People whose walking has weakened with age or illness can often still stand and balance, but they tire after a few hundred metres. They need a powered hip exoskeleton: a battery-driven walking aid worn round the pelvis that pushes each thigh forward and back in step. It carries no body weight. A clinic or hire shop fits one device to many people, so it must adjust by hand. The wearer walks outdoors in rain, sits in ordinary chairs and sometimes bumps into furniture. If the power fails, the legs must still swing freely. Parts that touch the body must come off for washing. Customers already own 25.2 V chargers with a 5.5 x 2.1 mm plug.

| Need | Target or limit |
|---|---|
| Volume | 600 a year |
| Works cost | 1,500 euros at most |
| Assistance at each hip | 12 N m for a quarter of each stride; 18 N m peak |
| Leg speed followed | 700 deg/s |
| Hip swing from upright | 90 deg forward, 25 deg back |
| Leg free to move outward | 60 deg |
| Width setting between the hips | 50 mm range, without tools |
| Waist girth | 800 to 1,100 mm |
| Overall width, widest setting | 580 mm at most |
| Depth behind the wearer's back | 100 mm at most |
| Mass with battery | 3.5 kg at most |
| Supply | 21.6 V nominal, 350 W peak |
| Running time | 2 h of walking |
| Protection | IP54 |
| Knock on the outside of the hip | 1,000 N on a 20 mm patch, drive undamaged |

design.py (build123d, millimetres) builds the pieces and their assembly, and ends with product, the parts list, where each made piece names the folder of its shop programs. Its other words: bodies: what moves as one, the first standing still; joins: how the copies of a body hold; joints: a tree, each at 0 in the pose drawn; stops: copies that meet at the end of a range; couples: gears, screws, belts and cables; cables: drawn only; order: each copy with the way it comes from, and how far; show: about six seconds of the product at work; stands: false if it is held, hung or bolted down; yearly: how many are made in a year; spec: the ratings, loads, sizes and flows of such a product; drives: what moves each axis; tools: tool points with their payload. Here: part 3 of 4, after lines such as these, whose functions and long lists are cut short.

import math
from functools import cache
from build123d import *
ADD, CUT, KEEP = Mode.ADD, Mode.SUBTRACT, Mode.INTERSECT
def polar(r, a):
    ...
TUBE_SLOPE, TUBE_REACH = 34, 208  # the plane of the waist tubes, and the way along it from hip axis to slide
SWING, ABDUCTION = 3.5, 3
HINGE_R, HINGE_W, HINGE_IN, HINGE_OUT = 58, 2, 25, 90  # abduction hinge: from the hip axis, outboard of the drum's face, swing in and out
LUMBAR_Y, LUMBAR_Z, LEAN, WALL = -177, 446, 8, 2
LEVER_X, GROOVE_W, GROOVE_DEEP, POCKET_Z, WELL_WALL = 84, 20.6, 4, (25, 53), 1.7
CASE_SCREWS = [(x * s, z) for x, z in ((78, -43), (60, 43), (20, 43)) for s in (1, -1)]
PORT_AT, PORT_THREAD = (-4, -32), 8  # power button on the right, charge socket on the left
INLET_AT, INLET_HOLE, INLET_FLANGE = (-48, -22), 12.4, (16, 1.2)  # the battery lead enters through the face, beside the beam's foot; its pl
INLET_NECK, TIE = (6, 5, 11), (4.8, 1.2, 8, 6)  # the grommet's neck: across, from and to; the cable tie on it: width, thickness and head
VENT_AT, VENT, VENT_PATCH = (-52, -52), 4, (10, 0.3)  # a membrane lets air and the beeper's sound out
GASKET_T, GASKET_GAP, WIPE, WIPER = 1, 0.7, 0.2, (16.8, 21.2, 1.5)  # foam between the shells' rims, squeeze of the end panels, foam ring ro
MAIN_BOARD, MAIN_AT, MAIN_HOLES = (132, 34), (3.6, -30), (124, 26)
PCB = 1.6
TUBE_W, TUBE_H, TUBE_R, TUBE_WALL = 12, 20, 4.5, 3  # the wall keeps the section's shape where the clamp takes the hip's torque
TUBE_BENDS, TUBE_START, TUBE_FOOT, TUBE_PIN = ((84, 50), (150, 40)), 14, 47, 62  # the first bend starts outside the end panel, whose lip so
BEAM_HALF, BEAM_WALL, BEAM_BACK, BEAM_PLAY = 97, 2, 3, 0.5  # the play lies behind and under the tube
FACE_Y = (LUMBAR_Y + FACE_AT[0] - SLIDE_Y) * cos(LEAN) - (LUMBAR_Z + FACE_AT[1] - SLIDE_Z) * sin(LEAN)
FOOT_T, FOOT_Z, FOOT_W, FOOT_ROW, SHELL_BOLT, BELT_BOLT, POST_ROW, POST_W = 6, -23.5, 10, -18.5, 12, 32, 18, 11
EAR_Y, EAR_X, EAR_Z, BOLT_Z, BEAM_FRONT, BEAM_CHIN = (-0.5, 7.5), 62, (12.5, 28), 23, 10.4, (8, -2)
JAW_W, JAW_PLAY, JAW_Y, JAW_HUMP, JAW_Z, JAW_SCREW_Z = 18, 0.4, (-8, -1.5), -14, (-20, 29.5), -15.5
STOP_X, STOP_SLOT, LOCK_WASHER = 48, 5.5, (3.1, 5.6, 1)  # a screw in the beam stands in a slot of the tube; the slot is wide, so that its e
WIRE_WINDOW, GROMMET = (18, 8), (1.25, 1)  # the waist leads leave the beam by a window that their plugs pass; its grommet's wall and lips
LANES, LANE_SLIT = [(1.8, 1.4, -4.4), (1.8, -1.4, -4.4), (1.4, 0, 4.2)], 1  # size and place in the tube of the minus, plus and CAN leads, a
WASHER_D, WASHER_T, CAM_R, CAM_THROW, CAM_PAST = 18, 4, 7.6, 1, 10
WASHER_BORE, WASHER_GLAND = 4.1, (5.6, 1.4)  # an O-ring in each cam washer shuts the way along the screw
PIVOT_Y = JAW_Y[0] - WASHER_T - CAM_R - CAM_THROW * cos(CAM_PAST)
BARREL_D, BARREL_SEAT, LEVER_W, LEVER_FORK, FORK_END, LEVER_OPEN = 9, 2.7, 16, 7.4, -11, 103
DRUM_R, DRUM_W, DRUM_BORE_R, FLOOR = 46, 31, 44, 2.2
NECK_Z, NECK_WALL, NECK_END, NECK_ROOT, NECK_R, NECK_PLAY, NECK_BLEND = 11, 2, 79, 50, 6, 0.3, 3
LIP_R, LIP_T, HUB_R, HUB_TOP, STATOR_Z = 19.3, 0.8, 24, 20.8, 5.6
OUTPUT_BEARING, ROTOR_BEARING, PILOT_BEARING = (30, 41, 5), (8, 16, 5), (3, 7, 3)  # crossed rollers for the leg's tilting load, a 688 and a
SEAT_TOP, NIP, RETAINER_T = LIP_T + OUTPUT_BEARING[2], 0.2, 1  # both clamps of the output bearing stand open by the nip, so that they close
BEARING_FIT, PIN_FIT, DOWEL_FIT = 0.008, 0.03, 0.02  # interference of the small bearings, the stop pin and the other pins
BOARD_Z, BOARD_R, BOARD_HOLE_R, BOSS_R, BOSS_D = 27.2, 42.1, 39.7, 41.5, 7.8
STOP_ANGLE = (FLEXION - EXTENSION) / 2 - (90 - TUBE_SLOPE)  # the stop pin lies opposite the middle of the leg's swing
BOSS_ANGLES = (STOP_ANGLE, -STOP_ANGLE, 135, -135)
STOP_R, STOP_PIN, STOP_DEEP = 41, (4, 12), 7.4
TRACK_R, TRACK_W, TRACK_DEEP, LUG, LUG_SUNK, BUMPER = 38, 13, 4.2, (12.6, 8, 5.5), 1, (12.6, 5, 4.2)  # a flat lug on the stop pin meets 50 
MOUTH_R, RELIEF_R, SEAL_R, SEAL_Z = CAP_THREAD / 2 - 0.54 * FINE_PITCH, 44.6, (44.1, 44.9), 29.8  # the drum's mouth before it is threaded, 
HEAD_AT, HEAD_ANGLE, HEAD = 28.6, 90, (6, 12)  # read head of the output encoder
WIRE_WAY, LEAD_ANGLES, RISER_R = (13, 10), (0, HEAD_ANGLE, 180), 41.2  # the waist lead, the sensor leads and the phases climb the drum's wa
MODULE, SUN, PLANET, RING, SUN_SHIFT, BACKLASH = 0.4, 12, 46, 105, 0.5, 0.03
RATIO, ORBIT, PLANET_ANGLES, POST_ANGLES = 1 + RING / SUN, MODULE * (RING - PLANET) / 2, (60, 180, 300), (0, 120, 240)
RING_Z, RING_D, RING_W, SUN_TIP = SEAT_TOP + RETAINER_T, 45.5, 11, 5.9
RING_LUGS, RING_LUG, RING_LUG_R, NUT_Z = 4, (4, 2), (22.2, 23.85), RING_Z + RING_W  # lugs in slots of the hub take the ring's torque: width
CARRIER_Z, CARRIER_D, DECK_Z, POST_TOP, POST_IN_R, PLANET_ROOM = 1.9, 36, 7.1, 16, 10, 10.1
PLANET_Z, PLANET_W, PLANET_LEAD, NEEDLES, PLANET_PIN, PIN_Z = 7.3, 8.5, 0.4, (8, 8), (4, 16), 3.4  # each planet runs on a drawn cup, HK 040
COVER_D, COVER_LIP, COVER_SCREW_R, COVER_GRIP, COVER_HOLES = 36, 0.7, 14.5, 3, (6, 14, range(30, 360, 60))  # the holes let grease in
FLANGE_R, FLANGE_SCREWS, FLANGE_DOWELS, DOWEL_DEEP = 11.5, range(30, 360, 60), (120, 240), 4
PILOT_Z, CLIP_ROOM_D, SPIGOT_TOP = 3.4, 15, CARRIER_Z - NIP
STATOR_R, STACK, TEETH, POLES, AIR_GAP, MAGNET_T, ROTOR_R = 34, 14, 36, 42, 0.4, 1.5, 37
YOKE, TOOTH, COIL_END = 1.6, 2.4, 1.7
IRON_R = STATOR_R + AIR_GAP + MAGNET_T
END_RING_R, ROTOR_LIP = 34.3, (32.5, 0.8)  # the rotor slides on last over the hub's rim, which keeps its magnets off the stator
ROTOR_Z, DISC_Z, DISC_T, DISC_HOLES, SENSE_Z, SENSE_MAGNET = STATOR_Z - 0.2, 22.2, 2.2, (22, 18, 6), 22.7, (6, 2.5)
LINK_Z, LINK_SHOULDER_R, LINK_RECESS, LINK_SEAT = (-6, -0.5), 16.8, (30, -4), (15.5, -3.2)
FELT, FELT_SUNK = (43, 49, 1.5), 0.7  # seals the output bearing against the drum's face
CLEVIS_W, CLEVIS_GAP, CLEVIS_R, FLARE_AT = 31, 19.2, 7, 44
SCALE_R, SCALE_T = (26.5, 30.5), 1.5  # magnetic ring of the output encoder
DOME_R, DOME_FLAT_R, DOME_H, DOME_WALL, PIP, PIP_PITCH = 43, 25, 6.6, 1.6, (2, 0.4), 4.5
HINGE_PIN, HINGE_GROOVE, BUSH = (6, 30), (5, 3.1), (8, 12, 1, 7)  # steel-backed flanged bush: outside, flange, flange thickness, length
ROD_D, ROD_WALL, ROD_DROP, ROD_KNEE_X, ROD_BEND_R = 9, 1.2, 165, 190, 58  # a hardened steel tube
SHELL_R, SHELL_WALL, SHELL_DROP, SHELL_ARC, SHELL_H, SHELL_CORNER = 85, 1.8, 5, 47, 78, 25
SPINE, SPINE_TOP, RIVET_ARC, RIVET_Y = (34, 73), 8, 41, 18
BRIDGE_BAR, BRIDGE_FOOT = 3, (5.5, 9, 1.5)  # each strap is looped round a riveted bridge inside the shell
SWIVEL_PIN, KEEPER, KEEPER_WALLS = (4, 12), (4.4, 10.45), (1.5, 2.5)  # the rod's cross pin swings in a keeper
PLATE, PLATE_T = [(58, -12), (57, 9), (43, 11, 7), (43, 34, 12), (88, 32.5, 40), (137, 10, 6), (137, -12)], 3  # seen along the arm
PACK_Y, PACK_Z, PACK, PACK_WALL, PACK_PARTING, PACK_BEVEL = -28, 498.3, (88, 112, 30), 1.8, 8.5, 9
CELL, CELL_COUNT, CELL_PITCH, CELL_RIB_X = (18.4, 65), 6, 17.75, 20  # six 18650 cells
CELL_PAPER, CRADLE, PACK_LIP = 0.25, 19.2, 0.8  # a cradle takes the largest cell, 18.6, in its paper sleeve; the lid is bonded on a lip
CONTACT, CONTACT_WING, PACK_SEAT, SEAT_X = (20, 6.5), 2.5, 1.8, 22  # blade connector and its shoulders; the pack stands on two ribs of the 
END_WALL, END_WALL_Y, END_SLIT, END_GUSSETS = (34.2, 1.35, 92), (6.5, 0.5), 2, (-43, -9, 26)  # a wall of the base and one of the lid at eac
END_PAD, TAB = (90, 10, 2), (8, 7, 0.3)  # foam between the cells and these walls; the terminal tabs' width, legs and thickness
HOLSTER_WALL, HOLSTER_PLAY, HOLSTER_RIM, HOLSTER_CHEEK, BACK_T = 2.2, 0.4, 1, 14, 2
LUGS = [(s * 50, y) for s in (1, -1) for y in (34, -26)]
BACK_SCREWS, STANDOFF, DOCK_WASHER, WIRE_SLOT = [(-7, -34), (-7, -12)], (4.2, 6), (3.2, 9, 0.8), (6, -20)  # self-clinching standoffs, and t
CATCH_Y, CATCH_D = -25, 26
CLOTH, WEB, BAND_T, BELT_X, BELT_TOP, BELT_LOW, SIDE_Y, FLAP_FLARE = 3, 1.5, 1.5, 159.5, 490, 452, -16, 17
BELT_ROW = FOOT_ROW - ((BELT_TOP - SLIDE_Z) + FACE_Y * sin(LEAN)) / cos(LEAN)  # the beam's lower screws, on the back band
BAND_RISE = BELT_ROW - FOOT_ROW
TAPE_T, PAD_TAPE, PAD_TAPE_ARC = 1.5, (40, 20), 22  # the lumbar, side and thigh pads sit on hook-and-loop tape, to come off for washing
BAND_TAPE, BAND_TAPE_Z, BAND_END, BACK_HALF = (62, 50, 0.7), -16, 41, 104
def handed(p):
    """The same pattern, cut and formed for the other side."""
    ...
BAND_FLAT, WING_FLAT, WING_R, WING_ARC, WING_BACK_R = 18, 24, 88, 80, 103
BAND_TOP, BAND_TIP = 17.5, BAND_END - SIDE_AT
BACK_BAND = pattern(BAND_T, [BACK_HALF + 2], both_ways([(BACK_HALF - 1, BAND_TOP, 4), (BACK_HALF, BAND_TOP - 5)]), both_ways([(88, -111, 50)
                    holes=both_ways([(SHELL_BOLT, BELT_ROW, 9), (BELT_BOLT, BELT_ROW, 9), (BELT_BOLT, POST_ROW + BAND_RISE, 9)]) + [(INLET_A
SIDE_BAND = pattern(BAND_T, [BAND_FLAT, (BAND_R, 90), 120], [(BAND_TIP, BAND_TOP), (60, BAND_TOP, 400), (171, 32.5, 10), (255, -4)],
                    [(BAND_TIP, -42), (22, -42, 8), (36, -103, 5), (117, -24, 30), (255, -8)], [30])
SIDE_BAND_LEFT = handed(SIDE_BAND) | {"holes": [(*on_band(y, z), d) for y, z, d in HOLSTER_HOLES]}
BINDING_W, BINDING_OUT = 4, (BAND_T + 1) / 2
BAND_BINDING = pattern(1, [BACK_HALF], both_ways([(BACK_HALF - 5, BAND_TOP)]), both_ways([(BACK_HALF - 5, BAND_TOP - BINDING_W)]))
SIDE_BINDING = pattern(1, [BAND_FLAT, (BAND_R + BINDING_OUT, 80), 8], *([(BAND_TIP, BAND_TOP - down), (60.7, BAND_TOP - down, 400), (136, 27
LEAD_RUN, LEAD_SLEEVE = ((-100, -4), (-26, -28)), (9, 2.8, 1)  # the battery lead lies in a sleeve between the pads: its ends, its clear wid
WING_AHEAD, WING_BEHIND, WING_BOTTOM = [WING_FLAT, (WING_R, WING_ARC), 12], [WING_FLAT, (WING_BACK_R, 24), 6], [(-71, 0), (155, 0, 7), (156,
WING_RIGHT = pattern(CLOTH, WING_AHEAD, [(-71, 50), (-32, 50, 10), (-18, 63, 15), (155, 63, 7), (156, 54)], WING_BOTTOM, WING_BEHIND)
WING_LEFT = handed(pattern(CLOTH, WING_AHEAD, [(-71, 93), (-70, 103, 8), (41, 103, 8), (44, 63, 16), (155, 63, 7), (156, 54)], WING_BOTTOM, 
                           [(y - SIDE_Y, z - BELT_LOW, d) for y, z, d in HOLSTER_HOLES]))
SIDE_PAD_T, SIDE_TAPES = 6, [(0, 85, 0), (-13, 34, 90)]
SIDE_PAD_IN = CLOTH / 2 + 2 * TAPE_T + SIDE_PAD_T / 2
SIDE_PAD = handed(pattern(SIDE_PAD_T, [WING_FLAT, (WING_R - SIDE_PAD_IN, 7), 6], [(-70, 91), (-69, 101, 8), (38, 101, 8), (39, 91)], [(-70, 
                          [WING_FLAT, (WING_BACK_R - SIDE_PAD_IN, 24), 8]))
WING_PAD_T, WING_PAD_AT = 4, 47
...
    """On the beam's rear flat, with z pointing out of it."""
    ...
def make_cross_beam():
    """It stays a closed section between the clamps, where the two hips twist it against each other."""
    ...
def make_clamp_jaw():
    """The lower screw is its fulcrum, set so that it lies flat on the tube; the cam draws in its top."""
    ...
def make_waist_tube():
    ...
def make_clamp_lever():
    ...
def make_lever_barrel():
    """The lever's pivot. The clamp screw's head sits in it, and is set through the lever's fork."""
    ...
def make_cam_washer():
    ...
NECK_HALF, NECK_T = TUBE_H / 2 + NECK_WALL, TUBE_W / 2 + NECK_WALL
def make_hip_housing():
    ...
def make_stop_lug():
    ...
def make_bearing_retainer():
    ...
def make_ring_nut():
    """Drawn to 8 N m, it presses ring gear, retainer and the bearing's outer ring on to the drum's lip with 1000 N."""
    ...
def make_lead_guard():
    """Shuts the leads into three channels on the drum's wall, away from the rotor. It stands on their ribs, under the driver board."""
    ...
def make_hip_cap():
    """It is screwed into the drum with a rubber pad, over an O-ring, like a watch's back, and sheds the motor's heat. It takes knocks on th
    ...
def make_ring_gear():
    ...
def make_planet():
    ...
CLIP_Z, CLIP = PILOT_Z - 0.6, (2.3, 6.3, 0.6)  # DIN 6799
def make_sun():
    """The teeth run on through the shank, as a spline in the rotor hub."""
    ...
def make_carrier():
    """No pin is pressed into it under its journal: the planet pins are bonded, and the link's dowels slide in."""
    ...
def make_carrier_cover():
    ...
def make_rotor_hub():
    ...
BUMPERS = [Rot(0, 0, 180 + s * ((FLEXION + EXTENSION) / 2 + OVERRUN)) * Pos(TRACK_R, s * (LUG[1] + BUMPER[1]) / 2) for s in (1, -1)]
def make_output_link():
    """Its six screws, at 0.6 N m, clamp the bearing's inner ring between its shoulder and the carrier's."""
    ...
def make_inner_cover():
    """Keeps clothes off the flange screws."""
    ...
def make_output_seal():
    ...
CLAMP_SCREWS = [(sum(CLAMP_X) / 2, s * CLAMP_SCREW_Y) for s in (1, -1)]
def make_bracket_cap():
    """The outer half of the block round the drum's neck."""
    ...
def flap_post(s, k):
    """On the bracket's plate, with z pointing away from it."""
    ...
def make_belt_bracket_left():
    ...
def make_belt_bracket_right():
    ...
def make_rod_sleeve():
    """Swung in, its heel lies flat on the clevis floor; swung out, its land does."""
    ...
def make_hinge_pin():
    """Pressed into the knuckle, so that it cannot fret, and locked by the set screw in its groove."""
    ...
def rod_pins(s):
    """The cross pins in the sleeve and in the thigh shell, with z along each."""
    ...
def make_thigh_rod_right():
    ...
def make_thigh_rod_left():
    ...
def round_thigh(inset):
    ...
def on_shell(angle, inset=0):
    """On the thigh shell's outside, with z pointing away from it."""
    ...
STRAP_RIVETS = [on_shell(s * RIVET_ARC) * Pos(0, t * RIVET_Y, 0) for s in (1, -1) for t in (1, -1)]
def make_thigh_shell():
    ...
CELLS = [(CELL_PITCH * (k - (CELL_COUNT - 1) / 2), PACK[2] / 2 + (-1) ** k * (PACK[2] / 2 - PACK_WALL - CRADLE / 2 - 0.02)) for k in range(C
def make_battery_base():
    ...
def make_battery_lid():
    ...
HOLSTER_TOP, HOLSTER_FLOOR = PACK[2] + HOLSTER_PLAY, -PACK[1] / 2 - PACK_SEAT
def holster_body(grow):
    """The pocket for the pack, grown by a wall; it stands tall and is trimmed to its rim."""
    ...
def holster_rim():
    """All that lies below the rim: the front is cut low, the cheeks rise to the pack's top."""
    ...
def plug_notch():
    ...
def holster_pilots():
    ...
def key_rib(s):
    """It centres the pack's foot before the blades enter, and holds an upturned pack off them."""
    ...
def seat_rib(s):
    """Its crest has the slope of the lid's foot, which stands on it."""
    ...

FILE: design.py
def make_holster():
    with BuildPart() as part:
        add(holster_body(HOLSTER_WALL) & holster_rim())
        for x, y in LUGS:
            add(peg(7, 0, 11, (x, y), 1))
            add(tray(5, 4, 0.5, [(0, 0), (10.9, 0.2)], (x - math.copysign(3, x), y)))
        for s in (1, -1):
            add(tray(2, LUGS[0][1] - LUGS[1][1], 0.5, [(0, 0), (9, 0.2)], (s * (LUGS[0][0] + 1.5), (LUGS[0][1] + LUGS[1][1]) / 2)))
        add([holster_body(0), plug_notch()], mode=CUT)
        add([rib(s) for rib in (key_rib, seat_rib) for s in (1, -1)])
        add(holster_pilots(), mode=CUT)
        add(tray(36, 44, 6, [(HOLSTER_TOP + HOLSTER_WALL - 0.5, 0), (HOLSTER_TOP + HOLSTER_WALL, 0)], (0, CATCH_Y + 1)), mode=CUT)  # seat of the strap's catch
    return part.part

def back_plan():
    w, h = LUGS[0][0] + 4.5, PACK[1] / 2
    with BuildSketch() as sketch:
        add(outline([(-w + 8, HOLSTER_FLOOR - 1.2, 4), (w - 8, HOLSTER_FLOOR - 1.2, 4), (w, LUGS[1][1] - 6, 4), (w, LUGS[0][1] + 5, 4), (w - 12, h - 3, 4), (12 - w, h - 3, 4), (-w, LUGS[0][1] + 5, 4), (-w, LUGS[1][1] - 6, 4)]))
        with Locations((-30.5, -3), (30.5, -3)):
            RectangleRounded(28, 98, 10, mode=CUT)
        with Locations((0, 22)):
            RectangleRounded(24, 48, 6, mode=CUT)
        with Locations((WIRE_SLOT[0], WIRE_SLOT[1] - 22)):
            RectangleRounded(8, 52, 3, mode=CUT)
        with Locations(*LUGS):
            Circle(1.65, mode=CUT)
    return sketch.face()


def make_holster_back():
    with BuildPart() as part:
        extrude(back_plan(), BACK_T, dir=(0, 0, -1))
        add([peg(STANDOFF[0], 0, -BACK_T, at) for at in BACK_SCREWS], mode=CUT)
    return part.part


# ---------------------------------------------------------------- Belt and cuffs


def make_back_band():
    return formed(BACK_BAND)


def make_side_band_right():
    return formed(SIDE_BAND)


def make_side_band_left():
    return formed(SIDE_BAND_LEFT)


def make_side_binding_right():
    return formed(SIDE_BINDING)


def make_side_binding_left():
    return formed(handed(SIDE_BINDING))


def make_wing_pad():
    return formed(WING_PAD)


def make_belt_wing_right():
    return formed(WING_RIGHT)


def make_belt_wing_left():
    return formed(WING_LEFT)


def make_wing_pocket():
    return formed(WING_POCKET)


def make_wing_skin():
    return formed(WING_SKIN)


def make_band_binding():
    return formed(BAND_BINDING)


def make_flap_stiffener_right():
    return formed(FLAP_INLAY)


def make_flap_stiffener_left():
    return formed(handed(FLAP_INLAY))


def make_hip_flap_right():
    return formed(FLAP)


def make_hip_flap_left():
    return formed(handed(FLAP))


def make_side_pad():
    return formed(SIDE_PAD)


def make_waist_webbing():
    return band_of(WEBBING)


def make_battery_strap():
    return formed(PACK_STRAP)


def make_cuff():
    return formed(CUFF)


def make_upper_binding():
    return formed(BINDING_TOP)


def make_lower_binding():
    return formed(BINDING_LOW)


def make_cuff_strap():
    return band_of(CUFF_STRAP)


def make_thigh_pad():
    return formed(THIGH_PAD)


def patch(w, h, t, r):
    with BuildPart() as part:
        with BuildSketch():
            RectangleRounded(w, h, r)
        extrude(amount=t)
    return part.part


def make_cell_pad():
    return patch(*END_PAD, 2)


def make_cuff_loop():
    return patch(*LOOP, 3.5)


def make_cuff_tab():
    return patch(*CUFF_TAB, 2)


def stiffener_plan():
    with BuildSketch() as sketch:
        with Locations((0, -STIFFENER_Z)):
            RectangleRounded(*STIFFENER[:2], 7)
            RectangleRounded(*STIFFENER_WINDOW, 4, mode=CUT)
        with Locations(*((x, -z - BAND_RISE) for x, z in BELT_BOLTS)):
            Circle(2.25, mode=CUT)
        with Locations(*((s * SHELL_BOLT, -BELT_ROW) for s in (1, -1))):
            Circle(4.25, mode=CUT)
    return sketch.face()


def make_belt_stiffener():
    """Four screws in two rows draw it on to the front shell's bosses, and trap the back band under it."""
    with BuildPart() as part:
        extrude(stiffener_plan(), STIFFENER[2], dir=(0, 0, 1))
    return part.part


def pad_hollows():
    """Room behind the lumbar pad for the belt screws' heads, and for the battery lead with its slack loop."""
    x, y = INLET_AT[0], -INLET_AT[1] - BAND_RISE
    return [peg(10, 0, 2, (u, -z - BAND_RISE), 5) for u, z in BELT_BOLTS] + [tray(54, 66, 6, [(0, 0), (3, 0.3)], (x - 6, y + 7)) + tray(14, 28, 6, [(0, 0), (6.5, 0.6)], (x + 1, y + 8))]


def make_lumbar_pad():
    w, low, high, t = LUMBAR_PAD
    with BuildPart() as part:
        add(tray(w, high - low, 22, [(0, 0), (t, 1.5)], (0, -(low + high) / 2)))
        fillet(part.faces().sort_by(Axis.Z)[-1].edges(), 14)
        add(pad_hollows(), mode=CUT)
    return part.part


# ---------------------------------------------------------------- Boards

NOTCH_R, NOTCH_W = 38.4, 13  # the ways for the leads, over the guard's channels
RISER_TOP = BOARD_Z + PCB + 2.7  # the leads turn inward clear of the notches' edges, and slope down to their plugs
POWER, BUS = (10.2, 5.2, 13, 7), (5.8, 4.2, 4, 3)  # XT30 and JST GH 2: width, height, socket's and plug's length
FLAT_H = 2  # the drivers' sockets are low, to leave the hip caps room
FLAT_POWER, PHASE = ((width, FLAT_H, 7.6, 1.5) for width in (16, 24))  # Pico-Lock 2.0, six and ten contacts
FLAT_BUS, SENSOR = ((width, FLAT_H, 6.1, 1.5) for width in (6.8, 12.8))  # Pico-Lock 1.5, two and six contacts
POLES_OF = {POWER: (-2.5, 2.5)}  # the pins that go through the board
FLAT_PITCH, POWER_POLE, PHASE_POLE = 2, 3, 7  # each heavy pole takes three contacts: their pitch, and how far the outer poles lie from the socket's middle
DRIVER_SOCKETS = {"J1": (FLAT_POWER, 12.4, -1.3, 0), "J2": (PHASE, -23.2, 0, 180), "J3": (FLAT_BUS, 21.6, 11, 0), "J4": (SENSOR, -0.8, 21.1, 90)}  # kind, heel, way the mouth faces
MAIN_SOCKETS = {"J1": (POWER, -42, 2, 90), "J2": (POWER, 10, 2, 90), "J3": (POWER, -10, 2, 90), "J4": (BUS, 22, 11, 90), "J5": (BUS, -22, 11, 90), "J6": (BUS, 32, 11, 90), "J7": (BUS, -54, 11, 90),
                "J8": (BUS, 40, 11, 90)}


def driver_plan():
    with BuildSketch() as sketch:
        Circle(BOARD_R)
        with Locations(*(Rot(0, 0, angle) * Pos(NOTCH_R + 10, 0) for angle in LEAD_ANGLES)):
            RectangleRounded(20, NOTCH_W, 1, mode=CUT)
        with Locations(*(polar(BOARD_HOLE_R, a) for a in BOSS_ANGLES)):
            Circle(1.1, mode=CUT)
    return sketch.face()


def main_plan():
    with BuildSketch() as sketch:
        RectangleRounded(*MAIN_BOARD, 3)
        with Locations(*MAIN_SCREWS):
            Circle(1.35, mode=CUT)
    return sketch.face()


def bare_board(plan, spots):
    with BuildPart() as part:
        extrude(plan, PCB, dir=(0, 0, 1))
        add([Pos(x, y) * Rot(0, 0, angle) * peg(1.9, 0, PCB, (0, pole)) for kind, x, y, angle in spots.values() for pole in POLES_OF.get(kind, ())], mode=CUT)
    return part.part


def make_driver_board():
    return bare_board(driver_plan(), DRIVER_SOCKETS)


def make_main_board():
    return bare_board(main_plan(), MAIN_SOCKETS)


# ---------------------------------------------------------------- Bought parts


def block(x0, x1, y0, y1, z0, z1):
    return Solid.make_box(x1 - x0, y1 - y0, z1 - z0, Plane((x0, y0, z0)))


def ring(bore_d, outside, width, edge=0.0):
    r, o = bore_d / 2, outside / 2
    return turned([(r, 0), (o - edge, 0), (o, edge), (o, width - edge), (o - edge, width), (r, width)] if edge else [(r, 0), (o, 0), (o, width), (r, width)])


def make_screw(kind, d, length):
    """Socket cap (ISO 4762), button (ISO 7380) or cross-recessed pan head, for metal (ISO 7045) or plastics."""
    across, high = {"cap": ({2.5: 4.5, 3: 5.5, 4: 7}.get(d), d), "button": (1.9 * d, 0.55 * d), "pan": (2 * d, 0.8 * d), "tapping": (1.9 * d, 0.83 * d)}[kind]
    tip = [(0.1 * d, -length), (d / 2, 0.8 * d - length)] if kind == "tapping" else [(0.38 * d, -length), (d / 2, 0.12 * d - length)]
    crown = {"cap": [(1, 0.9), (0.9, 1)], "button": [(1, 0.15), (0.9, 0.4), (0.68, 0.76), (0.4, 1)]}.get(kind, [(1, 0.5), (0.88, 0.8), (0.62, 1)])
    with BuildPart() as part:
        add(turned([(0, -length), *tip, (d / 2, 0), (across / 2, 0), *((r * across / 2, z * high) for r, z in crown), (0, high)]))
        with BuildSketch(Plane.XY.offset(high)):
            if kind in ("cap", "button"):
                RegularPolygon((0.4 if kind == "cap" else 0.31) * d, 6, major_radius=False)
            else:
                Rectangle(d, 0.22 * d)
                Rectangle(0.22 * d, d)
        extrude(amount=-0.55 * high, mode=CUT)
    return part.part


def make_dowel(d, length):
    return turned([(0, 0), (0.4 * d, 0), (d / 2, 0.1 * d), (d / 2, length - 0.1 * d), (0.4 * d, length), (0, length)])


def make_encoder_magnet():
    r, h, edge = SENSE_MAGNET[0] / 2, SENSE_MAGNET[1], 0.3
    return turned([(0, 0), (r - edge, 0), (r, edge), (r, h - edge), (r - edge, h), (0, h)])


def make_swivel_pin():
    """As it sits. Its coils take up what hardening does to the rod's hole."""
    d, length = SWIVEL_PIN
    return make_dowel(d + PIN_FIT, length) - peg(d / 2, 0, length)


def make_rivet(grip):
    return turned([(0, 1.8), (1.5, 1.4), (2.6, 0), (1.5, 0), (1.5, -grip), (2.6, -grip), (1.5, -grip - 1.4), (0, -grip - 1.8)])


def make_output_bearing_outer():
    r, w, shoulder = OUTPUT_BEARING[1] / 2, OUTPUT_BEARING[2], LIP_R - 0.6
    return turned([(17.6, 0.4), (shoulder, 0.4), (shoulder, 0), (r - 0.3, 0), (r, 0.3), (r, w - 0.3), (r - 0.3, w), (shoulder, w), (shoulder, w - 0.4), (17.6, w - 0.4)])


def make_pilot_clip():
    with BuildPart() as part:
        add(ring(CLIP[0], 6, CLIP[2]))
        add(block(0, 4, -0.97, 0.97, 0, CLIP[2]), mode=CUT)
    return part.part


def make_stator():
    with BuildPart() as part:
        add(Pos(0, 0, STATOR_Z) * ring(2 * HUB_R, 2 * (HUB_R + YOKE), STACK))
        with BuildSketch(Plane.XY.offset(STATOR_Z)):
            Circle(STATOR_R)
            Circle(STATOR_R - 0.8, mode=CUT)
            with PolarLocations(STATOR_R, TEETH, 180 / TEETH):
                Rectangle(4, 1.4, mode=CUT)
            with PolarLocations((HUB_R + STATOR_R) / 2, TEETH):
                Rectangle(STATOR_R - HUB_R - 1, TOOTH)
        extrude(amount=STACK)
        with PolarLocations(0, TEETH):  # the coils
            add(Pos(0, 0, STATOR_Z + STACK / 2) * Plane.YZ.location * tray(TOOTH + 2.8, STACK + 2 * COIL_END, 2, [(HUB_R + YOKE + 0.3, 0.5), (STATOR_R - 1.2, 0)]))
    return part.part


def make_rotor():
    low, top = STATOR_Z + STACK + 0.2, DISC_Z + DISC_T
    with BuildPart() as part:
        add(turned([(IRON_R, ROTOR_Z), (ROTOR_R, ROTOR_Z), (ROTOR_R, top + ROTOR_LIP[1]), (ROTOR_LIP[0], top + ROTOR_LIP[1]), (ROTOR_LIP[0], top), (END_RING_R, top), (END_RING_R, low + 0.5), (END_RING_R + 0.5, low), (IRON_R, low)]))
        with BuildSketch(Plane.XY.offset(STATOR_Z)):  # the magnets
            Circle(IRON_R)
            Circle(IRON_R - MAGNET_T, mode=CUT)
            with PolarLocations(IRON_R, POLES):
                Rectangle(6, 1, mode=CUT)
        extrude(amount=STACK)
    return part.part


def make_bush():
    d, flange, t, length = BUSH
    r = HINGE_PIN[0] / 2 + 0.02
    return turned([(r, -t), (flange / 2, -t), (flange / 2, 0), (d / 2, 0), (d / 2, length - t - 0.3), (d / 2 - 0.3, length - t), (r, length - t)])


def make_o_ring(bore_d, cord):
    with BuildPart() as part:
        Torus((bore_d + cord) / 2, cord / 2)
    return part.part


def keyed(kind, x0, x1, inset):
    w, h, key = kind[0] / 2 - inset, kind[1] - inset, 0.5 if kind[1] == FLAT_H else 1
    return Solid.extrude(Plane.YZ.offset(x0) * outline([(-w, inset), (w, inset), (w, h - key), (w - key, h), (-w, h)]), (x1 - x0, 0, 0))


def plug_nose(kind):
    return keyed(kind, kind[2] / 2, kind[2], 0.3 if kind[1] == FLAT_H else 0.6)


def make_socket(kind):
    with BuildPart() as part:
        add(block(0, kind[2], -kind[0] / 2, kind[0] / 2, 0, kind[1]))
        add(plug_nose(kind), mode=CUT)
    return part.part


def make_plug(kind):
    with BuildPart() as part:
        add(plug_nose(kind))
        add(keyed(kind, kind[2], kind[2] + kind[3], 0.2))
    return part.part


def make_power_button():
    return turned([(0, 3.6), (3.7, 3.4), (4.1, 1.8), (5.6, 1.8), (6.5, 0.6), (6.5, 0), (4, 0), (4, -8), (3.2, -8), (3.2, -13), (0, -13)])


def make_panel_nut():
    with BuildPart() as part:
        with BuildSketch():
            RegularPolygon(6.5, 6, major_radius=False)
            Circle(PORT_THREAD / 2, mode=CUT)
        extrude(amount=4)
    return part.part


def make_charge_socket():
    return turned([(0, -7), (2.8, -7), (2.8, 2), (5, 2), (5, 0), (4, 0), (4, -8), (3.2, -8), (3.2, -13), (0, -13)])


def make_cell():
    r, length = CELL[0] / 2, CELL[1]
    return turned([(0, 0), (r - 0.4, 0), (r, 0.5), (r, length - 1.7), (r - 0.4, length - 1.2), (3.3, length - 1.2), (3.3, length), (0, length)])


def make_cell_sleeve():
    """Parts a cell from its neighbours, and its can's rim from the strip on its plus."""
    r, rim = CELL[0] / 2, CELL[1] - 1.2
    return turned([(r + 0.02, 0.5), (r + CELL_PAPER, 0.5), (r + CELL_PAPER, rim + CELL_PAPER), (5, rim + CELL_PAPER), (5, rim), (r + 0.02, rim)])


def make_inlet_grommet():
    """Part of the battery lead. It is drawn into the wall of its hole, which it seals."""
    (flange, t), (neck, near, far), waist = INLET_FLANGE, INLET_NECK, INLET_HOLE / 2 + 0.7
    return turned([(1.2, t), (flange / 2, t), (flange / 2, 0), (waist, 0), (waist, -WALL), (waist + 1, -WALL), (waist, -WALL - 1.5), (neck / 2, -near), (neck / 2, -far), (1.2, -far)])


def make_inlet_tie():
    """It grips the lead through the grommet's neck, and is too large to be pulled through the hole."""
    (width, t, across, high), r = TIE, INLET_NECK[0] / 2
    with BuildPart() as part:
        add(ring(2 * r, 2 * (r + t), width))
        add(block(-r - t / 2 - high, -r - t / 2, -across / 2, across / 2, -0.8, width + 0.8))
    return part.part


def make_flap_post():
    d, length, head, t = FLAP_POST
    return turned([(0, t), (head / 4, t - 0.2), (head / 2, 0.5), (head / 2, 0), (d / 2, 0), (d / 2, -length), (2, -length), (2, 0), (0, 0)])


def make_strap_bridge():
    """In the frame of its place on the thigh shell's outside."""
    (w, length, t), gap, bar = BRIDGE_FOOT, 13, -SHELL_WALL - WEB - BRIDGE_BAR / 2
    with BuildPart() as part:
        for s in (1, -1):
            add(block(-w / 2, w / 2, *sorted((s * gap, s * (gap + length))), -SHELL_WALL - t, -SHELL_WALL))
            add(block(-2, 2, *sorted((s * gap, s * (gap + 2.2))), bar - 2, -SHELL_WALL))
            add(peg(3.1, 0, -SHELL_WALL - t, (0, s * RIVET_Y)), mode=CUT)
        add(Pos(0, 0, bar) * REARWARD * peg(BRIDGE_BAR, -gap, gap))
    return part.part


def make_thigh_tape(layer):
    """Hook or loop tape between the thigh shell and its pad."""
    near, (length, width) = SHELL_WALL + layer * TAPE_T, PAD_TAPE
    return (on_shell(0).inverse() * (round_thigh(near) - round_thigh(near + TAPE_T))) & block(-width / 2, width / 2, -length / 2, length / 2, -20, 0)


def make_band_loop():
    """Loop tape on the outside of a side band's rear end."""
    length, width, t = BAND_TAPE
    return wall_of(SIDE_BAND, BAND_TIP, BAND_TIP + length, -BAND_T / 2 - t, -BAND_T / 2) & block(-90, 90, -90, 90, -width / 2, width / 2)


def on_lead_run(share, inward=0):
    """A point of the battery lead's way along the left side band."""
    (s0, z0), (s1, z1) = LEAD_RUN
    start, end, here = (along(SIDE_BAND_LEFT, s, inward).position for s in (s0, s1, s0 + (s1 - s0) * share))
    return here + Vector(0, 0, z0 + (z1 - z0) * (here - start).dot(end - start) / (end - start).length ** 2)


def make_lead_sleeve():
    width, depth, t = LEAD_SLEEVE
    start, chord = on_lead_run(0), on_lead_run(1) - on_lead_run(0)
    slab = lambda w: Plane(start, x_dir=chord, z_dir=chord.cross(Vector(0, 0, 1).cross(chord))).location * block(-30, 150, -50, 50, -w / 2, w / 2)
    layer = lambda deep: wall_of(SIDE_BAND_LEFT, LEAD_RUN[0][0], LEAD_RUN[1][0], BAND_T / 2, BAND_T / 2 + deep)
    return (layer(depth + t) & slab(width + 6)) - (layer(depth) & slab(width))


BLADES, PLUG_GAP = [block(s * 5 - 0.4, s * 5 + 0.4, -PACK[1] / 2 - 1, 5 - PACK[1] / 2, 3.4, 7.4) for s in (1, -1)], 0.5
FUNNELS = [Pos(s * 5, -PACK[1] / 2, 5.4) * Rot(-90, 0, 0) * tray(0.8, 4, 0.1, [(0, -0.8), (1.2, -0.2)]) for s in (1, -1)]
GUARD = (37.5, 41.5, -32, 36, PACK_WALL, 14)  # the protection board stands behind the base's end wall, between the two terminal tabs


def make_battery_socket():
    """Its shoulders lie behind the pack's wall, and a rib backs it."""
    foot, half = -PACK[1] / 2, CONTACT[0] / 2
    with BuildPart() as part:
        add(block(-half, half, foot, foot + CONTACT[1], PACK_WALL, PACK_PARTING))
        add(block(-half - CONTACT_WING, half + CONTACT_WING, foot + PACK_WALL + 0.15, foot + CONTACT[1], PACK_WALL, PACK_PARTING))
        add(BLADES + FUNNELS, mode=CUT)
    return part.part


def make_holster_plug():
    """Its flanges lie above and below the holster's floor, and the back plate shuts it in its notch."""
    top, half, under = -PACK[1] / 2 - PLUG_GAP, CONTACT[0] / 2, HOLSTER_FLOOR - HOLSTER_WALL - 0.4
    with BuildPart() as part:
        add(block(-half, half, under, top, -0.2, PACK_PARTING))
        add([block(-half - CONTACT_WING, half + CONTACT_WING, y0, y1, -0.2, PACK_PARTING) for y0, y1 in ((HOLSTER_FLOOR - 0.2, top), (under - 1.2, under))])
        add([Pos(0, -PLUG_GAP, 0) * blade for blade in BLADES])
        add(block(WIRE_SLOT[0] - 3.5, WIRE_SLOT[0] + 3.5, HOLSTER_FLOOR - 1, top + 4, -BACK_T - 0.2, -0.2))
    return part.part


def make_terminal_tab():
    """Its lead is soldered on before it is welded to the cell."""
    width, leg, t = TAB
    with BuildPart() as part:
        extrude(Plane.XZ * outline([(0, 0, 2 * t), (leg, 0), (leg, t), (t, t, t), (t, leg), (0, leg)]), width / 2, both=True)
    return part.part


CATCH_Z = HOLSTER_TOP + HOLSTER_WALL - 0.5


def make_catch_base():
    with BuildPart() as part:
        add(tray(30, 32, 12, [(CATCH_Z, 0), (CATCH_Z + 1.5, 0), (CATCH_Z + 2.5, 1)], (0, CATCH_Y)))
        add(peg(10, CATCH_Z, CATCH_Z + 5, (0, CATCH_Y)))
    return part.part


def make_catch_cap():
    low = CATCH_Z + 2.5
    with BuildPart() as part:
        add(Pos(0, CATCH_Y, low) * turned([(5, 0), (CATCH_D / 2 + 1, 0), (CATCH_D / 2 + 1, 3.5), (CATCH_D / 2 - 1, 6), (0, 6), (0, 2.5), (5, 2.5)]))
        add(tray(33, 24, 3, [(low + 2, 0), (low + 4, 0)], (0, HOLSTER_RIM - 7)))
        add(block(-16, 16, HOLSTER_RIM + 2, HOLSTER_RIM + 5, PACK[2] + 1.2, low + 2))
        add(tray(14, 12, 4, [(low + 3.5, 0), (low + 5, 0)], (0, CATCH_Y - 16)))
    return part.part


CUFF_TIP = joints_of(CUFF)[-2]  # where the cuff's straight end starts to curl
ON_TIP = along(CUFF, CUFF_TIP).inverse()


def make_tape(size, layer):
    """Hook or loop tape along the inside of the cuff's end."""
    near = CUFF_T / 2 + layer * TAPE_T
    return (ON_TIP * wall_of(CUFF, CUFF_TIP - size[0], CUFF_TIP, near, near + TAPE_T)) & block(-90, 90, -90, 90, -size[1] / 2, size[1] / 2)


def make_lead_grommet():
    """It is slipped over the plugs once they are out of the beam."""
    wall, t = GROMMET
    with BuildPart() as part:
        extrude(slot(*WIRE_WINDOW, wall), t)
        extrude(slot(*WIRE_WINDOW), -BEAM_BACK)
        extrude(Pos(0, 0, -BEAM_BACK) * slot(*WIRE_WINDOW, wall), t, dir=(0, 0, -1), taper=40)
        extrude(slot(*WIRE_WINDOW, -wall), 2 * BEAM_BACK, both=True, mode=CUT)
    return part.part


def make_tube_grommet():
    """Keeps the leads off the tube's cut end, and grips them. They are pushed in sideways, with their plugs on."""
    with BuildPart() as part:
        add(tray(TUBE_W - 1, TUBE_H - 1, TUBE_R - 0.5, [(-1, 0), (0, 0)]))
        add(tray(TUBE_W - 2 * TUBE_WALL, TUBE_H - 2 * TUBE_WALL, TUBE_R - TUBE_WALL, [(0, -0.3), (3, -0.3), (3.5, 0.3)]))
        for d, x, y in LANES:
            add([peg(d, -1, 4, (x, y)), block(x - LANE_SLIT / 2, x + LANE_SLIT / 2, *sorted((y, math.copysign(TUBE_H, y))), -1, 4)], mode=CUT)
    return part.part


def make_set_screw(d, length):
    with BuildPart() as part:
        add(turned([(0, -length), (0.38 * d, -length), (d / 2, 0.12 * d - length), (d / 2, 0), (0, 0)]))
        with BuildSketch():
            RegularPolygon(d / 4, 6, major_radius=False)
        extrude(amount=-0.4 * d, mode=CUT)
    return part.part


def on_wing(s, along_it, inward=-INLAY_IN):
    return wing(s) * along(WING_RIGHT if s > 0 else WING_LEFT, s * along_it, inward)


def webbing_at(s):
    place = on_wing(s, WING_FLAT + run_length(WING_AHEAD[1])) * Pos(0, 0, WEBBING_Z)
    return place if s > 0 else place * Rot(0, 180, 0)


WEBBING_END = (webbing_at(1) * along(WEBBING, sum(map(run_length, WEBBING["ahead"][:4])), WEB / 2)).position
BUCKLE_AT = Pos(0, WEBBING_END.Y - 2.5, WEBBING_END.Z) * Rot(-90, 0, 0)


def buckle_half(s):
    """A side-release buckle for 50 mm webbing, with a ladder lock in each half: s = 1 its socket, s = -1 its tongue."""
    w, h, t = BUCKLE
    prongs = [tray(34, 8, 3, [(3, 0), (7, 0)], (-1, y)) for y in (-19, 0, 19)]
    with BuildPart() as part:
        x0, x1 = (-14, w / 2 + 3) if s > 0 else (-w / 2 - 3, -14)
        add(tray(x1 - x0, h, 4, [(0, 1), (1, 0), (t - 2, 0), (t, 2)], ((x0 + x1) / 2, 0)))
        add(prongs, mode=CUT if s > 0 else ADD)
        add(Pos(s * (WEBBING_END.X + 7), 0, 0) * block(-10, 10, 2.5 - h / 2, h / 2 - 2.5, 0, 2.3), mode=CUT)
        with Locations((s * (WEBBING_END.X + BUCKLE_BAR[0] / 2), 0, 0)):
            add(block(-BUCKLE_BAR[0] / 2, BUCKLE_BAR[0] / 2, -h / 2, h / 2, 1 - BUCKLE_BAR[1], 1))
        if s > 0:
            add([peg(18, 0, t, (8, y * (h / 2 + 3))) for y in (1, -1)], mode=CUT)
    return part.part


# ---------------------------------------------------------------- Places of the small parts

BOTH = (1, -1)
FLIP = Rot(180, 0, 0)


def on_drum(s, z, r=0, a=0):
    return drum(s) * Rot(0, 0, a) * Pos(r, 0, z)


def on_link(s, z, r=0, a=0):
    return link(s) * Rot(0, 0, a) * Pos(r, 0, z)


def socket_at(board, spot):
    return board * Pos(spot[1], spot[2], PCB) * Rot(0, 0, spot[3])


def sockets(kind):
    """Every socket of a kind: on the right driver, the left driver, then the main board."""
    return [socket_at(board, spot) for board, spots in ((on_drum(1, BOARD_Z), DRIVER_SOCKETS), (on_drum(-1, BOARD_Z), DRIVER_SOCKETS), (MAIN, MAIN_SOCKETS)) for spot in spots.values() if spot[0] == kind]


def port(s):
    return LUMBAR * Pos(s * PANEL_X[3], *PORT_AT) * Rot(0, s * 90, 0)


def cell_at(k):
    way = (-1) ** k
    return BATTERY * Pos(way * CELL[1] / 2, *CELLS[k]) * Rot(0, -way * 90, 0)


def link_strip(k):
    """The nickel strip from cell k's plus to the next one's minus."""
    a, b, way = Vector(0, *CELLS[k]), Vector(0, *CELLS[k + 1]), -(-1) ** k
    return BATTERY * Plane((a + b) / 2 + Vector(way * CELL[1] / 2, 0, 0), x_dir=b - a, z_dir=(way, 0, 0)).location


TAB_Y = (CELLS[0][0] + TAB[0] / 2 - 0.4, CELLS[-1][0])  # on the first cell's minus and the last cell's plus


def end_pad(s, k):
    """On the strips at one end of the cells, facing the base's wall (k = 0) or the lid's."""
    return BATTERY * Pos(s * (CELL[1] / 2 + TAB[2]), END_WALL_Y[k], PACK[2] / 2 - (-1) ** k * (END_PAD[1] + END_SLIT + 1) / 2) * Plane(x_dir=(0, 1, 0), z_dir=(s, 0, 0), origin=(0, 0, 0)).location


def on_cuff(s, along_it, z):
    return cuff(s) * along(CUFF, along_it, -CUFF_T / 2) * Pos(0, 0, z) * REARWARD


def strap_at(s, turn):
    return thigh(s) * Rot(0, 0, turn) * on_shell(SHELL_ARC, SHELL_R - STRAP_R) * Rot(-90, 0, 0)


def tape_at(s, turn):
    return cuff(s) * Pos(0, 0, TAPE_Z) * Rot(0, turn, 0) * along(CUFF, CUFF_TIP)


def stop_screw(s):
    return BEAM * on_back(s * STOP_X)

def on_face(at, off=0):
    """On the lumbar housing's face, with z pointing forward."""
    return BEAM * Pos(at[0], FACE_Y + off, at[1]) * FORWARD


def pad_tapes(layer):
    """Under the lumbar pad, then under the side pad."""
    off = layer * TAPE_T
    return [BAND * Pos(0, BAND_T / 2 + off, z) * FORWARD for z in LUMBAR_TAPES] + [wing(-1) * Pos(s, CLOTH / 2 + off, z) * FORWARD * Rot(0, 0, turn) for s, z, turn in SIDE_TAPES]


FORWARD = Rot(-90, 0, 0)
RING_TURN = {s: -s * (90 + TUBE_SLOPE - SWING) - PLANET_ANGLES[0] for s in BOTH}  # of each ring gear on its carrier, from where a gap of ring and sun faces every planet
SUN_PHASE = {s: Rot(0, 0, (180 - RING_TURN[s] * RING) / SUN) for s in BOTH}

if __name__ == "__main__":
    tube_piece, housing, cap, inner_cover, output_link = make_waist_tube(), make_hip_housing(), make_hip_cap(), make_inner_cover(), make_output_link()
    ring_gear, planet, sun, carrier, carrier_cover, rotor_hub = make_ring_gear(), make_planet(), make_sun(), make_carrier(), make_carrier_cover(), make_rotor_hub()
    stator, rotor, driver, lever, bracket_cap, rod_sleeve = make_stator(), make_rotor(), make_driver_board(), make_clamp_lever(), make_bracket_cap(), make_rod_sleeve()
    thigh_shell, thigh_pad, cuff_piece, cuff_strap, webbing = make_thigh_shell(), make_thigh_pad(), make_cuff(), make_cuff_strap(), make_waist_webbing()
    assembly = Compound(children=[
        LUMBAR * make_lumbar_front_shell(),  # Lumbar front shell-1
        LUMBAR * make_lumbar_rear_shell(),  # Lumbar rear shell-1
        LUMBAR * Pos(0, GASKET_GAP, 0) * REARWARD * make_upper_gasket(),  # Upper gasket-1
        LUMBAR * Pos(0, GASKET_GAP, 0) * REARWARD * make_lower_gasket(),  # Lower gasket-1
        *[LUMBAR * on_ear(s, WASHER_T - 0.5 - WELL_WALL - WIPER[2]) * make_washer_wiper() for s in BOTH],  # Washer wiper
        BEAM * on_back(0) * make_lead_grommet(),  # Lead grommet-1
        on_face(INLET_AT) * make_inlet_grommet(),  # Inlet grommet-1
        on_face(INLET_AT, 0.2 - INLET_NECK[2]) * make_inlet_tie(),  # Inlet tie-1
        *[place * peg(VENT_PATCH[0], 0, -VENT_PATCH[1]) for place in (on_face(VENT_AT, -WALL), BATTERY * Pos(0, CELLS[-1][0], PACK[2] - PACK_WALL))],  # Vent patch
        LUMBAR * make_end_panel_right(),  # End panel right-1
        LUMBAR * make_end_panel_left(),  # End panel left-1
        *[LUMBAR * Pos(x, 2, z) * FORWARD * make_screw("tapping", 2.9, 13) for x, z in CASE_SCREWS],  # Case screw
        port(1) * make_power_button(),  # Power button-1
        port(-1) * make_charge_socket(),  # Charge socket-1
        *[port(s) * Pos(0, 0, PANEL_X[2] - PANEL_X[3] - 4) * make_panel_nut() for s in BOTH],  # Panel nut
        LUMBAR * BADGE_AT * make_badge(),  # Badge-1
        BEAM * make_cross_beam(),  # Cross beam-1
        *[on_face((s * SHELL_BOLT, FOOT_ROW)) * make_screw("button", 4, 8) for s in BOTH],  # Beam screw
        *[on_face(at, BAND_T + STIFFENER[2]) * make_screw("button", 4, 12) for at in BELT_BOLTS],  # Belt screw
        *[BEAM * Pos(s * LEVER_X, 0, 0) * make_clamp_jaw() for s in BOTH],  # Clamp jaw
        *[BEAM * Pos(s * LEVER_X, JAW_Y[0], JAW_SCREW_Z) * REARWARD * make_screw("cap", 4, 20) for s in BOTH],  # Jaw screw
        *[BEAM * Pos(s * LEVER_X, PIVOT_Y - BARREL_SEAT, BOLT_Z) * REARWARD * make_screw("cap", 4, 30) for s in BOTH],  # Clamp screw
        *[BEAM * Pos(s * LEVER_X, JAW_Y[0], BOLT_Z) * REARWARD * make_cam_washer() for s in BOTH],  # Cam washer
        *[BEAM * Pos(s * LEVER_X, JAW_Y[0] - WASHER_GLAND[1] / 2, BOLT_Z) * REARWARD * make_o_ring(3.8, 1) for s in BOTH],  # Screw seal
        *[BEAM * Pos(s * LEVER_X, PIVOT_Y, BOLT_Z) * Rot(0, 90, 0) * make_lever_barrel() for s in BOTH],  # Lever barrel
        *[pivot(s) * lever for s in BOTH],  # Clamp lever
        MAIN * make_main_board(),  # Main board-1
        *[MAIN * Pos(*at, PCB) * make_screw("tapping", 2.2, 6.5) for at in MAIN_SCREWS],  # Main board screw
        *[place * make_socket(POWER) for place in sockets(POWER)],  # Power socket
        *[place * make_plug(POWER) for place in sockets(POWER)],  # Power plug
        *[place * make_socket(FLAT_POWER) for place in sockets(FLAT_POWER)],  # Flat power socket
        *[place * make_plug(FLAT_POWER) for place in sockets(FLAT_POWER)],  # Flat power plug
        *[place * make_socket(PHASE) for place in sockets(PHASE)],  # Phase socket
        *[place * make_plug(PHASE) for place in sockets(PHASE)],  # Phase plug
        *[place * make_socket(BUS) for place in sockets(BUS)],  # Signal socket
        *[place * make_plug(BUS) for place in sockets(BUS)],  # Signal plug
        *[place * make_socket(FLAT_BUS) for place in sockets(FLAT_BUS)],  # Flat signal socket
        *[place * make_plug(FLAT_BUS) for place in sockets(FLAT_BUS)],  # Flat signal plug
        *[place * make_socket(SENSOR) for place in sockets(SENSOR)],  # Sensor socket
        *[place * make_plug(SENSOR) for place in sockets(SENSOR)],  # Sensor plug
        *[tube(s) * tube_piece for s in BOTH],  # Waist tube
        *[tube(s) * Pos(TUBE_START, TUBE_REACH, 0) * Plane.YZ.location * Rot(0, 0, 90 - s * 90) * make_tube_grommet() for s in BOTH],  # Tube grommet
        *[stop_screw(s) * ring(*LOCK_WASHER) for s in BOTH],  # Stop washer
        *[stop_screw(s) * Pos(0, 0, LOCK_WASHER[2]) * make_screw("cap", 3, 6) for s in BOTH],  # Stop screw
        *[drum(s) * housing for s in BOTH],  # Hip housing
        *[on_drum(s, NECK_Z - NECK_T, TUBE_PIN) * make_dowel(3, 2 * NECK_T) for s in BOTH],  # Neck pin
        *[on_drum(s, STOP_DEEP - STOP_PIN[1] + 0.2, STOP_R, s * STOP_ANGLE) * make_dowel(*STOP_PIN) for s in BOTH],  # Stop pin
        *[on_drum(s, LUG_SUNK - LUG[2], TRACK_R, s * STOP_ANGLE) * make_stop_lug() for s in BOTH],  # Stop lug
        *[on_drum(s, LIP_T) * make_output_bearing_outer() for s in BOTH],  # Output bearing outer
        *[on_drum(s, LIP_T) * ring(OUTPUT_BEARING[0], 34.8, OUTPUT_BEARING[2]) for s in BOTH],  # Output bearing inner
        *[on_drum(s, SEAT_TOP) * make_bearing_retainer() for s in BOTH],  # Bearing retainer
        *[on_drum(s, RING_Z) * ring_gear for s in BOTH],  # Ring gear
        *[on_drum(s, NUT_Z) * make_ring_nut() for s in BOTH],  # Ring nut
        *[drum(s) * stator for s in BOTH],  # Stator
        *[drum(s) * make_lead_guard() for s in BOTH],  # Lead guard
        *[drum(s) * rotor for s in BOTH],  # Rotor
        *[link(s) * SUN_PHASE[s] * rotor_hub for s in BOTH],  # Rotor hub
        *[on_drum(s, SENSE_Z) * make_encoder_magnet() for s in BOTH],  # Encoder magnet
        *[link(s) * SUN_PHASE[s] * sun for s in BOTH],  # Sun gear
        *[on_link(s, CLIP_Z - 0.05) * make_pilot_clip() for s in BOTH],  # Sun clip
        *[on_link(s, PLANET_Z, ORBIT, a) * Rot(0, 0, RING_TURN[s] * RING / PLANET) * planet for s in BOTH for a in PLANET_ANGLES],  # Planet gear
        *[on_link(s, PLANET_Z + (PLANET_W - NEEDLES[1]) / 2, ORBIT, a) * ring(PLANET_PIN[0] + 0.04, *NEEDLES, 0.3) for s in BOTH for a in PLANET_ANGLES],  # Needle cage
        *[on_link(s, PIN_Z, ORBIT, a) * make_dowel(*PLANET_PIN) for s in BOTH for a in PLANET_ANGLES],  # Planet pin
        *[link(s) * carrier for s in BOTH],  # Carrier
        *[link(s) * carrier_cover for s in BOTH],  # Carrier cover
        *[on_link(s, POST_TOP + COVER_GRIP, COVER_SCREW_R, a) * make_screw("cap", 2.5, 8) for s in BOTH for a in POST_ANGLES],  # Carrier screw
        *[on_link(s, POST_TOP + COVER_LIP) * ring(11, *ROTOR_BEARING[1:], 0.3) for s in BOTH],  # Rotor bearing outer
        *[on_link(s, POST_TOP + COVER_LIP) * ring(ROTOR_BEARING[0], 10.6, ROTOR_BEARING[2]) for s in BOTH],  # Rotor bearing inner
        *[on_link(s, PILOT_Z) * ring(4.7, *PILOT_BEARING[1:], 0.3) for s in BOTH],  # Pilot bearing outer
        *[on_link(s, PILOT_Z) * ring(PILOT_BEARING[0], 4.3, PILOT_BEARING[2]) for s in BOTH],  # Pilot bearing inner
        *[on_drum(s, BOARD_Z) * driver for s in BOTH],  # Driver board
        *[on_drum(s, BOARD_Z + PCB, BOARD_HOLE_R, a) * make_screw("pan", 2, 6) for s in BOTH for a in BOSS_ANGLES],  # Driver screw
        *[on_drum(s, 0, HEAD_AT, HEAD_ANGLE) * tray(*HEAD, 2.1, [(0, 0), (FLOOR, 0)]) for s in BOTH],  # Encoder head
        *[on_link(s, LINK_Z[1] - SCALE_T) * ring(2 * SCALE_R[0], 2 * SCALE_R[1], SCALE_T) for s in BOTH],  # Encoder ring
        *[on_drum(s, DRUM_W) * cap for s in BOTH],  # Hip cap
        *[on_drum(s, (SEAL_Z + DRUM_W) / 2 - 0.1) * make_o_ring(88, 1) for s in BOTH],  # Cap seal
        *[link(s) * output_link for s in BOTH],  # Output link
        *[on_link(s, LINK_SEAT[1], FLANGE_R, a) * FLIP * make_screw("cap", 3, 10) for s in BOTH for a in FLANGE_SCREWS],  # Flange screw
        *[on_link(s, CARRIER_Z - DOWEL_DEEP, FLANGE_R, a) * make_dowel(3, 2 * DOWEL_DEEP) for s in BOTH for a in FLANGE_DOWELS],  # Flange dowel
        *[on_link(s, LINK_Z[1] - BUMPER[2]) * place * patch(*BUMPER, 2.1) for s in BOTH for place in BUMPERS],  # Bumper
        *[on_link(s, LINK_Z[1] - FELT_SUNK) * make_output_seal() for s in BOTH],  # Output seal
        *[on_link(s, LINK_Z[0]) * FLIP * inner_cover for s in BOTH],  # Inner cover
        *[on_link(s, LINK_Z[0] - DOME_WALL) * FLIP * make_screw("button", 3, 6) for s in BOTH],  # Cover screw
        *[on_link(s, HINGE_W, HINGE_R) * Rot(-t * 90, 0, 0) * Pos(0, 0, CLEVIS_GAP / 2) * make_bush() for s in BOTH for t in BOTH],  # Hinge bush
        drum(1) * make_belt_bracket_right(),  # Belt bracket right-1
        drum(-1) * make_belt_bracket_left(),  # Belt bracket left-1
        *[drum(s) * bracket_cap for s in BOTH],  # Bracket cap
        *[drum(s) * Pos(*at) * FLIP * make_screw("tapping", 2.9, 19) for s in BOTH for at in CLAMP_SCREWS],  # Bracket screw
        *[flap_post(s, k) * make_flap_post() for s in BOTH for k in range(len(FLAP_POSTS))],  # Flap post
        *[flap_post(s, k) * Pos(0, 0, -PLATE_T - CLOTH - WEB) * FLIP * make_screw("button", 4, 6) for s in BOTH for k in range(len(FLAP_POSTS))],  # Flap screw
        *[knuckle(s) * rod_sleeve for s in BOTH],  # Rod sleeve
        *[knuckle(s) * Rot(0, -90, 0) * Pos(0, 0, HINGE_GROOVE[0] / 2 + 5) * make_set_screw(3, 5) for s in BOTH],  # Hinge set screw
        *[sleeve(s) * REARWARD * make_hinge_pin() for s in BOTH],  # Hinge pin
        Pos(sleeve(1).position) * make_thigh_rod_right(),  # Thigh rod right-1
        Pos(sleeve(-1).position) * make_thigh_rod_left(),  # Thigh rod left-1
        *[Pos(sleeve(s).position) * rod_pins(s)[0] * Pos(0, 0, -6) * make_dowel(3, 12) for s in BOTH],  # Sleeve pin
        *[thigh(s) * Pos(0, 0, ROD_D / 2 - SWIVEL_PIN[1]) * make_swivel_pin() for s in BOTH],  # Swivel pin
        *[thigh(s) * thigh_shell for s in BOTH],  # Thigh shell
        *[thigh(s) * on_shell(0, THIGH_PAD_IN) * FORWARD * thigh_pad for s in BOTH],  # Thigh pad
        *[thigh(s) * on_shell(t * PAD_TAPE_ARC) * make_thigh_tape(0) for s in BOTH for t in BOTH],  # Thigh hook
        *[thigh(s) * on_shell(t * PAD_TAPE_ARC) * make_thigh_tape(1) for s in BOTH for t in BOTH],  # Thigh loop
        *[strap_at(s, a) * cuff_strap for s in BOTH for a in (0, 180)],  # Cuff strap
        *[tape_at(s, a) * make_tape(HOOK_TAPE, 1) for s in BOTH for a in (0, 180)],  # Hook tape
        *[tape_at(s, a) * make_tape(LOOP_TAPE, 0) for s in BOTH for a in (0, 180)],  # Loop tape
        *[thigh(s) * on_shell(t * RIVET_ARC) * make_strap_bridge() for s in BOTH for t in BOTH],  # Strap bridge
        *[thigh(s) * place * make_rivet(SHELL_WALL + BRIDGE_FOOT[2]) for s in BOTH for place in STRAP_RIVETS],  # Strap rivet
        *[cuff(s) * cuff_piece for s in BOTH],  # Cuff
        *[cuff(s) * Pos(0, -BINDING_OFF, 0) * make_upper_binding() for s in BOTH],  # Upper binding
        *[cuff(s) * Pos(0, -BINDING_OFF, 0) * make_lower_binding() for s in BOTH],  # Lower binding
        *[on_cuff(s, t * LOOP_S, LOOP_Z) * make_cuff_loop() for s in BOTH for t in BOTH],  # Cuff loop
        on_cuff(-1, joints_of(CUFF)[-3] + 4, TAB_Z) * make_cuff_tab(),  # Cuff tab-1
        BAND * make_back_band(),  # Back band-1
        BAND * Pos(0, BAND_T / 2, 0) * FORWARD * make_belt_stiffener(),  # Belt stiffener-1
        BAND * Pos(0, -BINDING_OUT, 0) * make_band_binding(),  # Band binding-1
        *[BAND * Pos(s * (BAND_END + BAND_TAPE[0] / 2), BAND_T / 2, BAND_TAPE_Z) * FORWARD * patch(*BAND_TAPE, 3) for s in BOTH],  # Band hook
        *[side_band(s) * Pos(0, 0, BAND_TAPE_Z) * Rot(0, 90 - s * 90, 0) * make_band_loop() for s in BOTH],  # Band loop
        side_band(1) * make_side_band_right(),  # Side band right-1
        side_band(-1) * make_side_band_left(),  # Side band left-1
        side_band(1) * Pos(0, -BINDING_OUT, 0) * make_side_binding_right(),  # Side binding right-1
        side_band(-1) * Pos(0, -BINDING_OUT, 0) * make_side_binding_left(),  # Side binding left-1
        side_band(-1) * make_lead_sleeve(),  # Lead sleeve-1
        BAND * Pos(0, BAND_T / 2 + 2 * TAPE_T, 0) * FORWARD * make_lumbar_pad(),  # Lumbar pad-1
        *[place * patch(*PAD_TAPE, TAPE_T, 3) for place in pad_tapes(0)],  # Pad hook
        *[place * patch(*PAD_TAPE, TAPE_T, 3) for place in pad_tapes(1)],  # Pad loop
        wing(1) * make_belt_wing_right(),  # Belt wing right-1
        wing(-1) * make_belt_wing_left(),  # Belt wing left-1
        *[on_wing(s, WING_FLAT + run_length((WING_R, WING_PAD_AT)), WING_PAD_IN) * make_wing_pad() for s in BOTH],  # Wing pad
        on_wing(1, WING_FLAT + run_length((WING_R, POCKET_FLARE))) * make_wing_pocket(),  # Wing pocket-1
        on_wing(-1, WING_FLAT + run_length((WING_R, POCKET_FLARE))) * make_wing_skin(),  # Wing skin-1
        flap(1) * make_hip_flap_right(),  # Hip flap right-1
        flap(-1) * make_hip_flap_left(),  # Hip flap left-1
        flap(1) * Pos(0, INLAY_IN, 0) * make_flap_stiffener_right(),  # Flap stiffener right-1
        flap(-1) * Pos(0, INLAY_IN, 0) * make_flap_stiffener_left(),  # Flap stiffener left-1
        wing(-1) * Pos(0, SIDE_PAD_IN, 0) * make_side_pad(),  # Side pad-1
        *[webbing_at(s) * webbing for s in BOTH],  # Waist webbing
        BUCKLE_AT * buckle_half(1),  # Buckle socket-1
        BUCKLE_AT * buckle_half(-1),  # Buckle tongue-1
        HOLSTER * make_holster(),  # Holster-1
        HOLSTER * make_holster_back(),  # Holster back-1
        *[HOLSTER * Pos(*at, -BACK_T) * FLIP * make_screw("tapping", 2.9, 9.5) for at in LUGS],  # Holster screw
        *[HOLSTER * Pos(*at) * FLIP * ring(3, *STANDOFF) for at in BACK_SCREWS],  # Dock standoff
        *[HOLSTER * Pos(*at, -STANDOFF[1]) * FLIP * ring(*DOCK_WASHER) for at in BACK_SCREWS],  # Dock washer
        *[HOLSTER * Pos(*at, -STANDOFF[1] - DOCK_WASHER[2]) * FLIP * make_screw("button", 3, 6) for at in BACK_SCREWS],  # Dock screw
        BATTERY * make_holster_plug(),  # Holster plug-1
        HOLSTER * make_catch_base(),  # Catch base-1
        HOLSTER * make_catch_cap(),  # Catch cap-1
        HOLSTER * Pos(0, PACK[1] / 2 + 0.5, STRAP_SPAN / 2 - BACK_T - BAND_T + 0.5) * Rot(0, -90, 0) * FLIP * make_battery_strap(),  # Battery strap-1
        BATTERY * make_battery_base(),  # Battery base-1
        BATTERY * make_battery_lid(),  # Battery lid-1
        *[cell_at(k) * make_cell() for k in range(CELL_COUNT)],  # Cell
        *[cell_at(k) * make_cell_sleeve() for k in range(CELL_COUNT)],  # Cell sleeve
        *[link_strip(k) * patch(27, 8, TAB[2], 1) for k in range(CELL_COUNT - 1)],  # Cell strip
        *[BATTERY * Pos(CELL[1] / 2, y, PACK[2] / 2) * Rot(a, 0, 0) * make_terminal_tab() for y, a in zip(TAB_Y, (0, 180))],  # Terminal tab
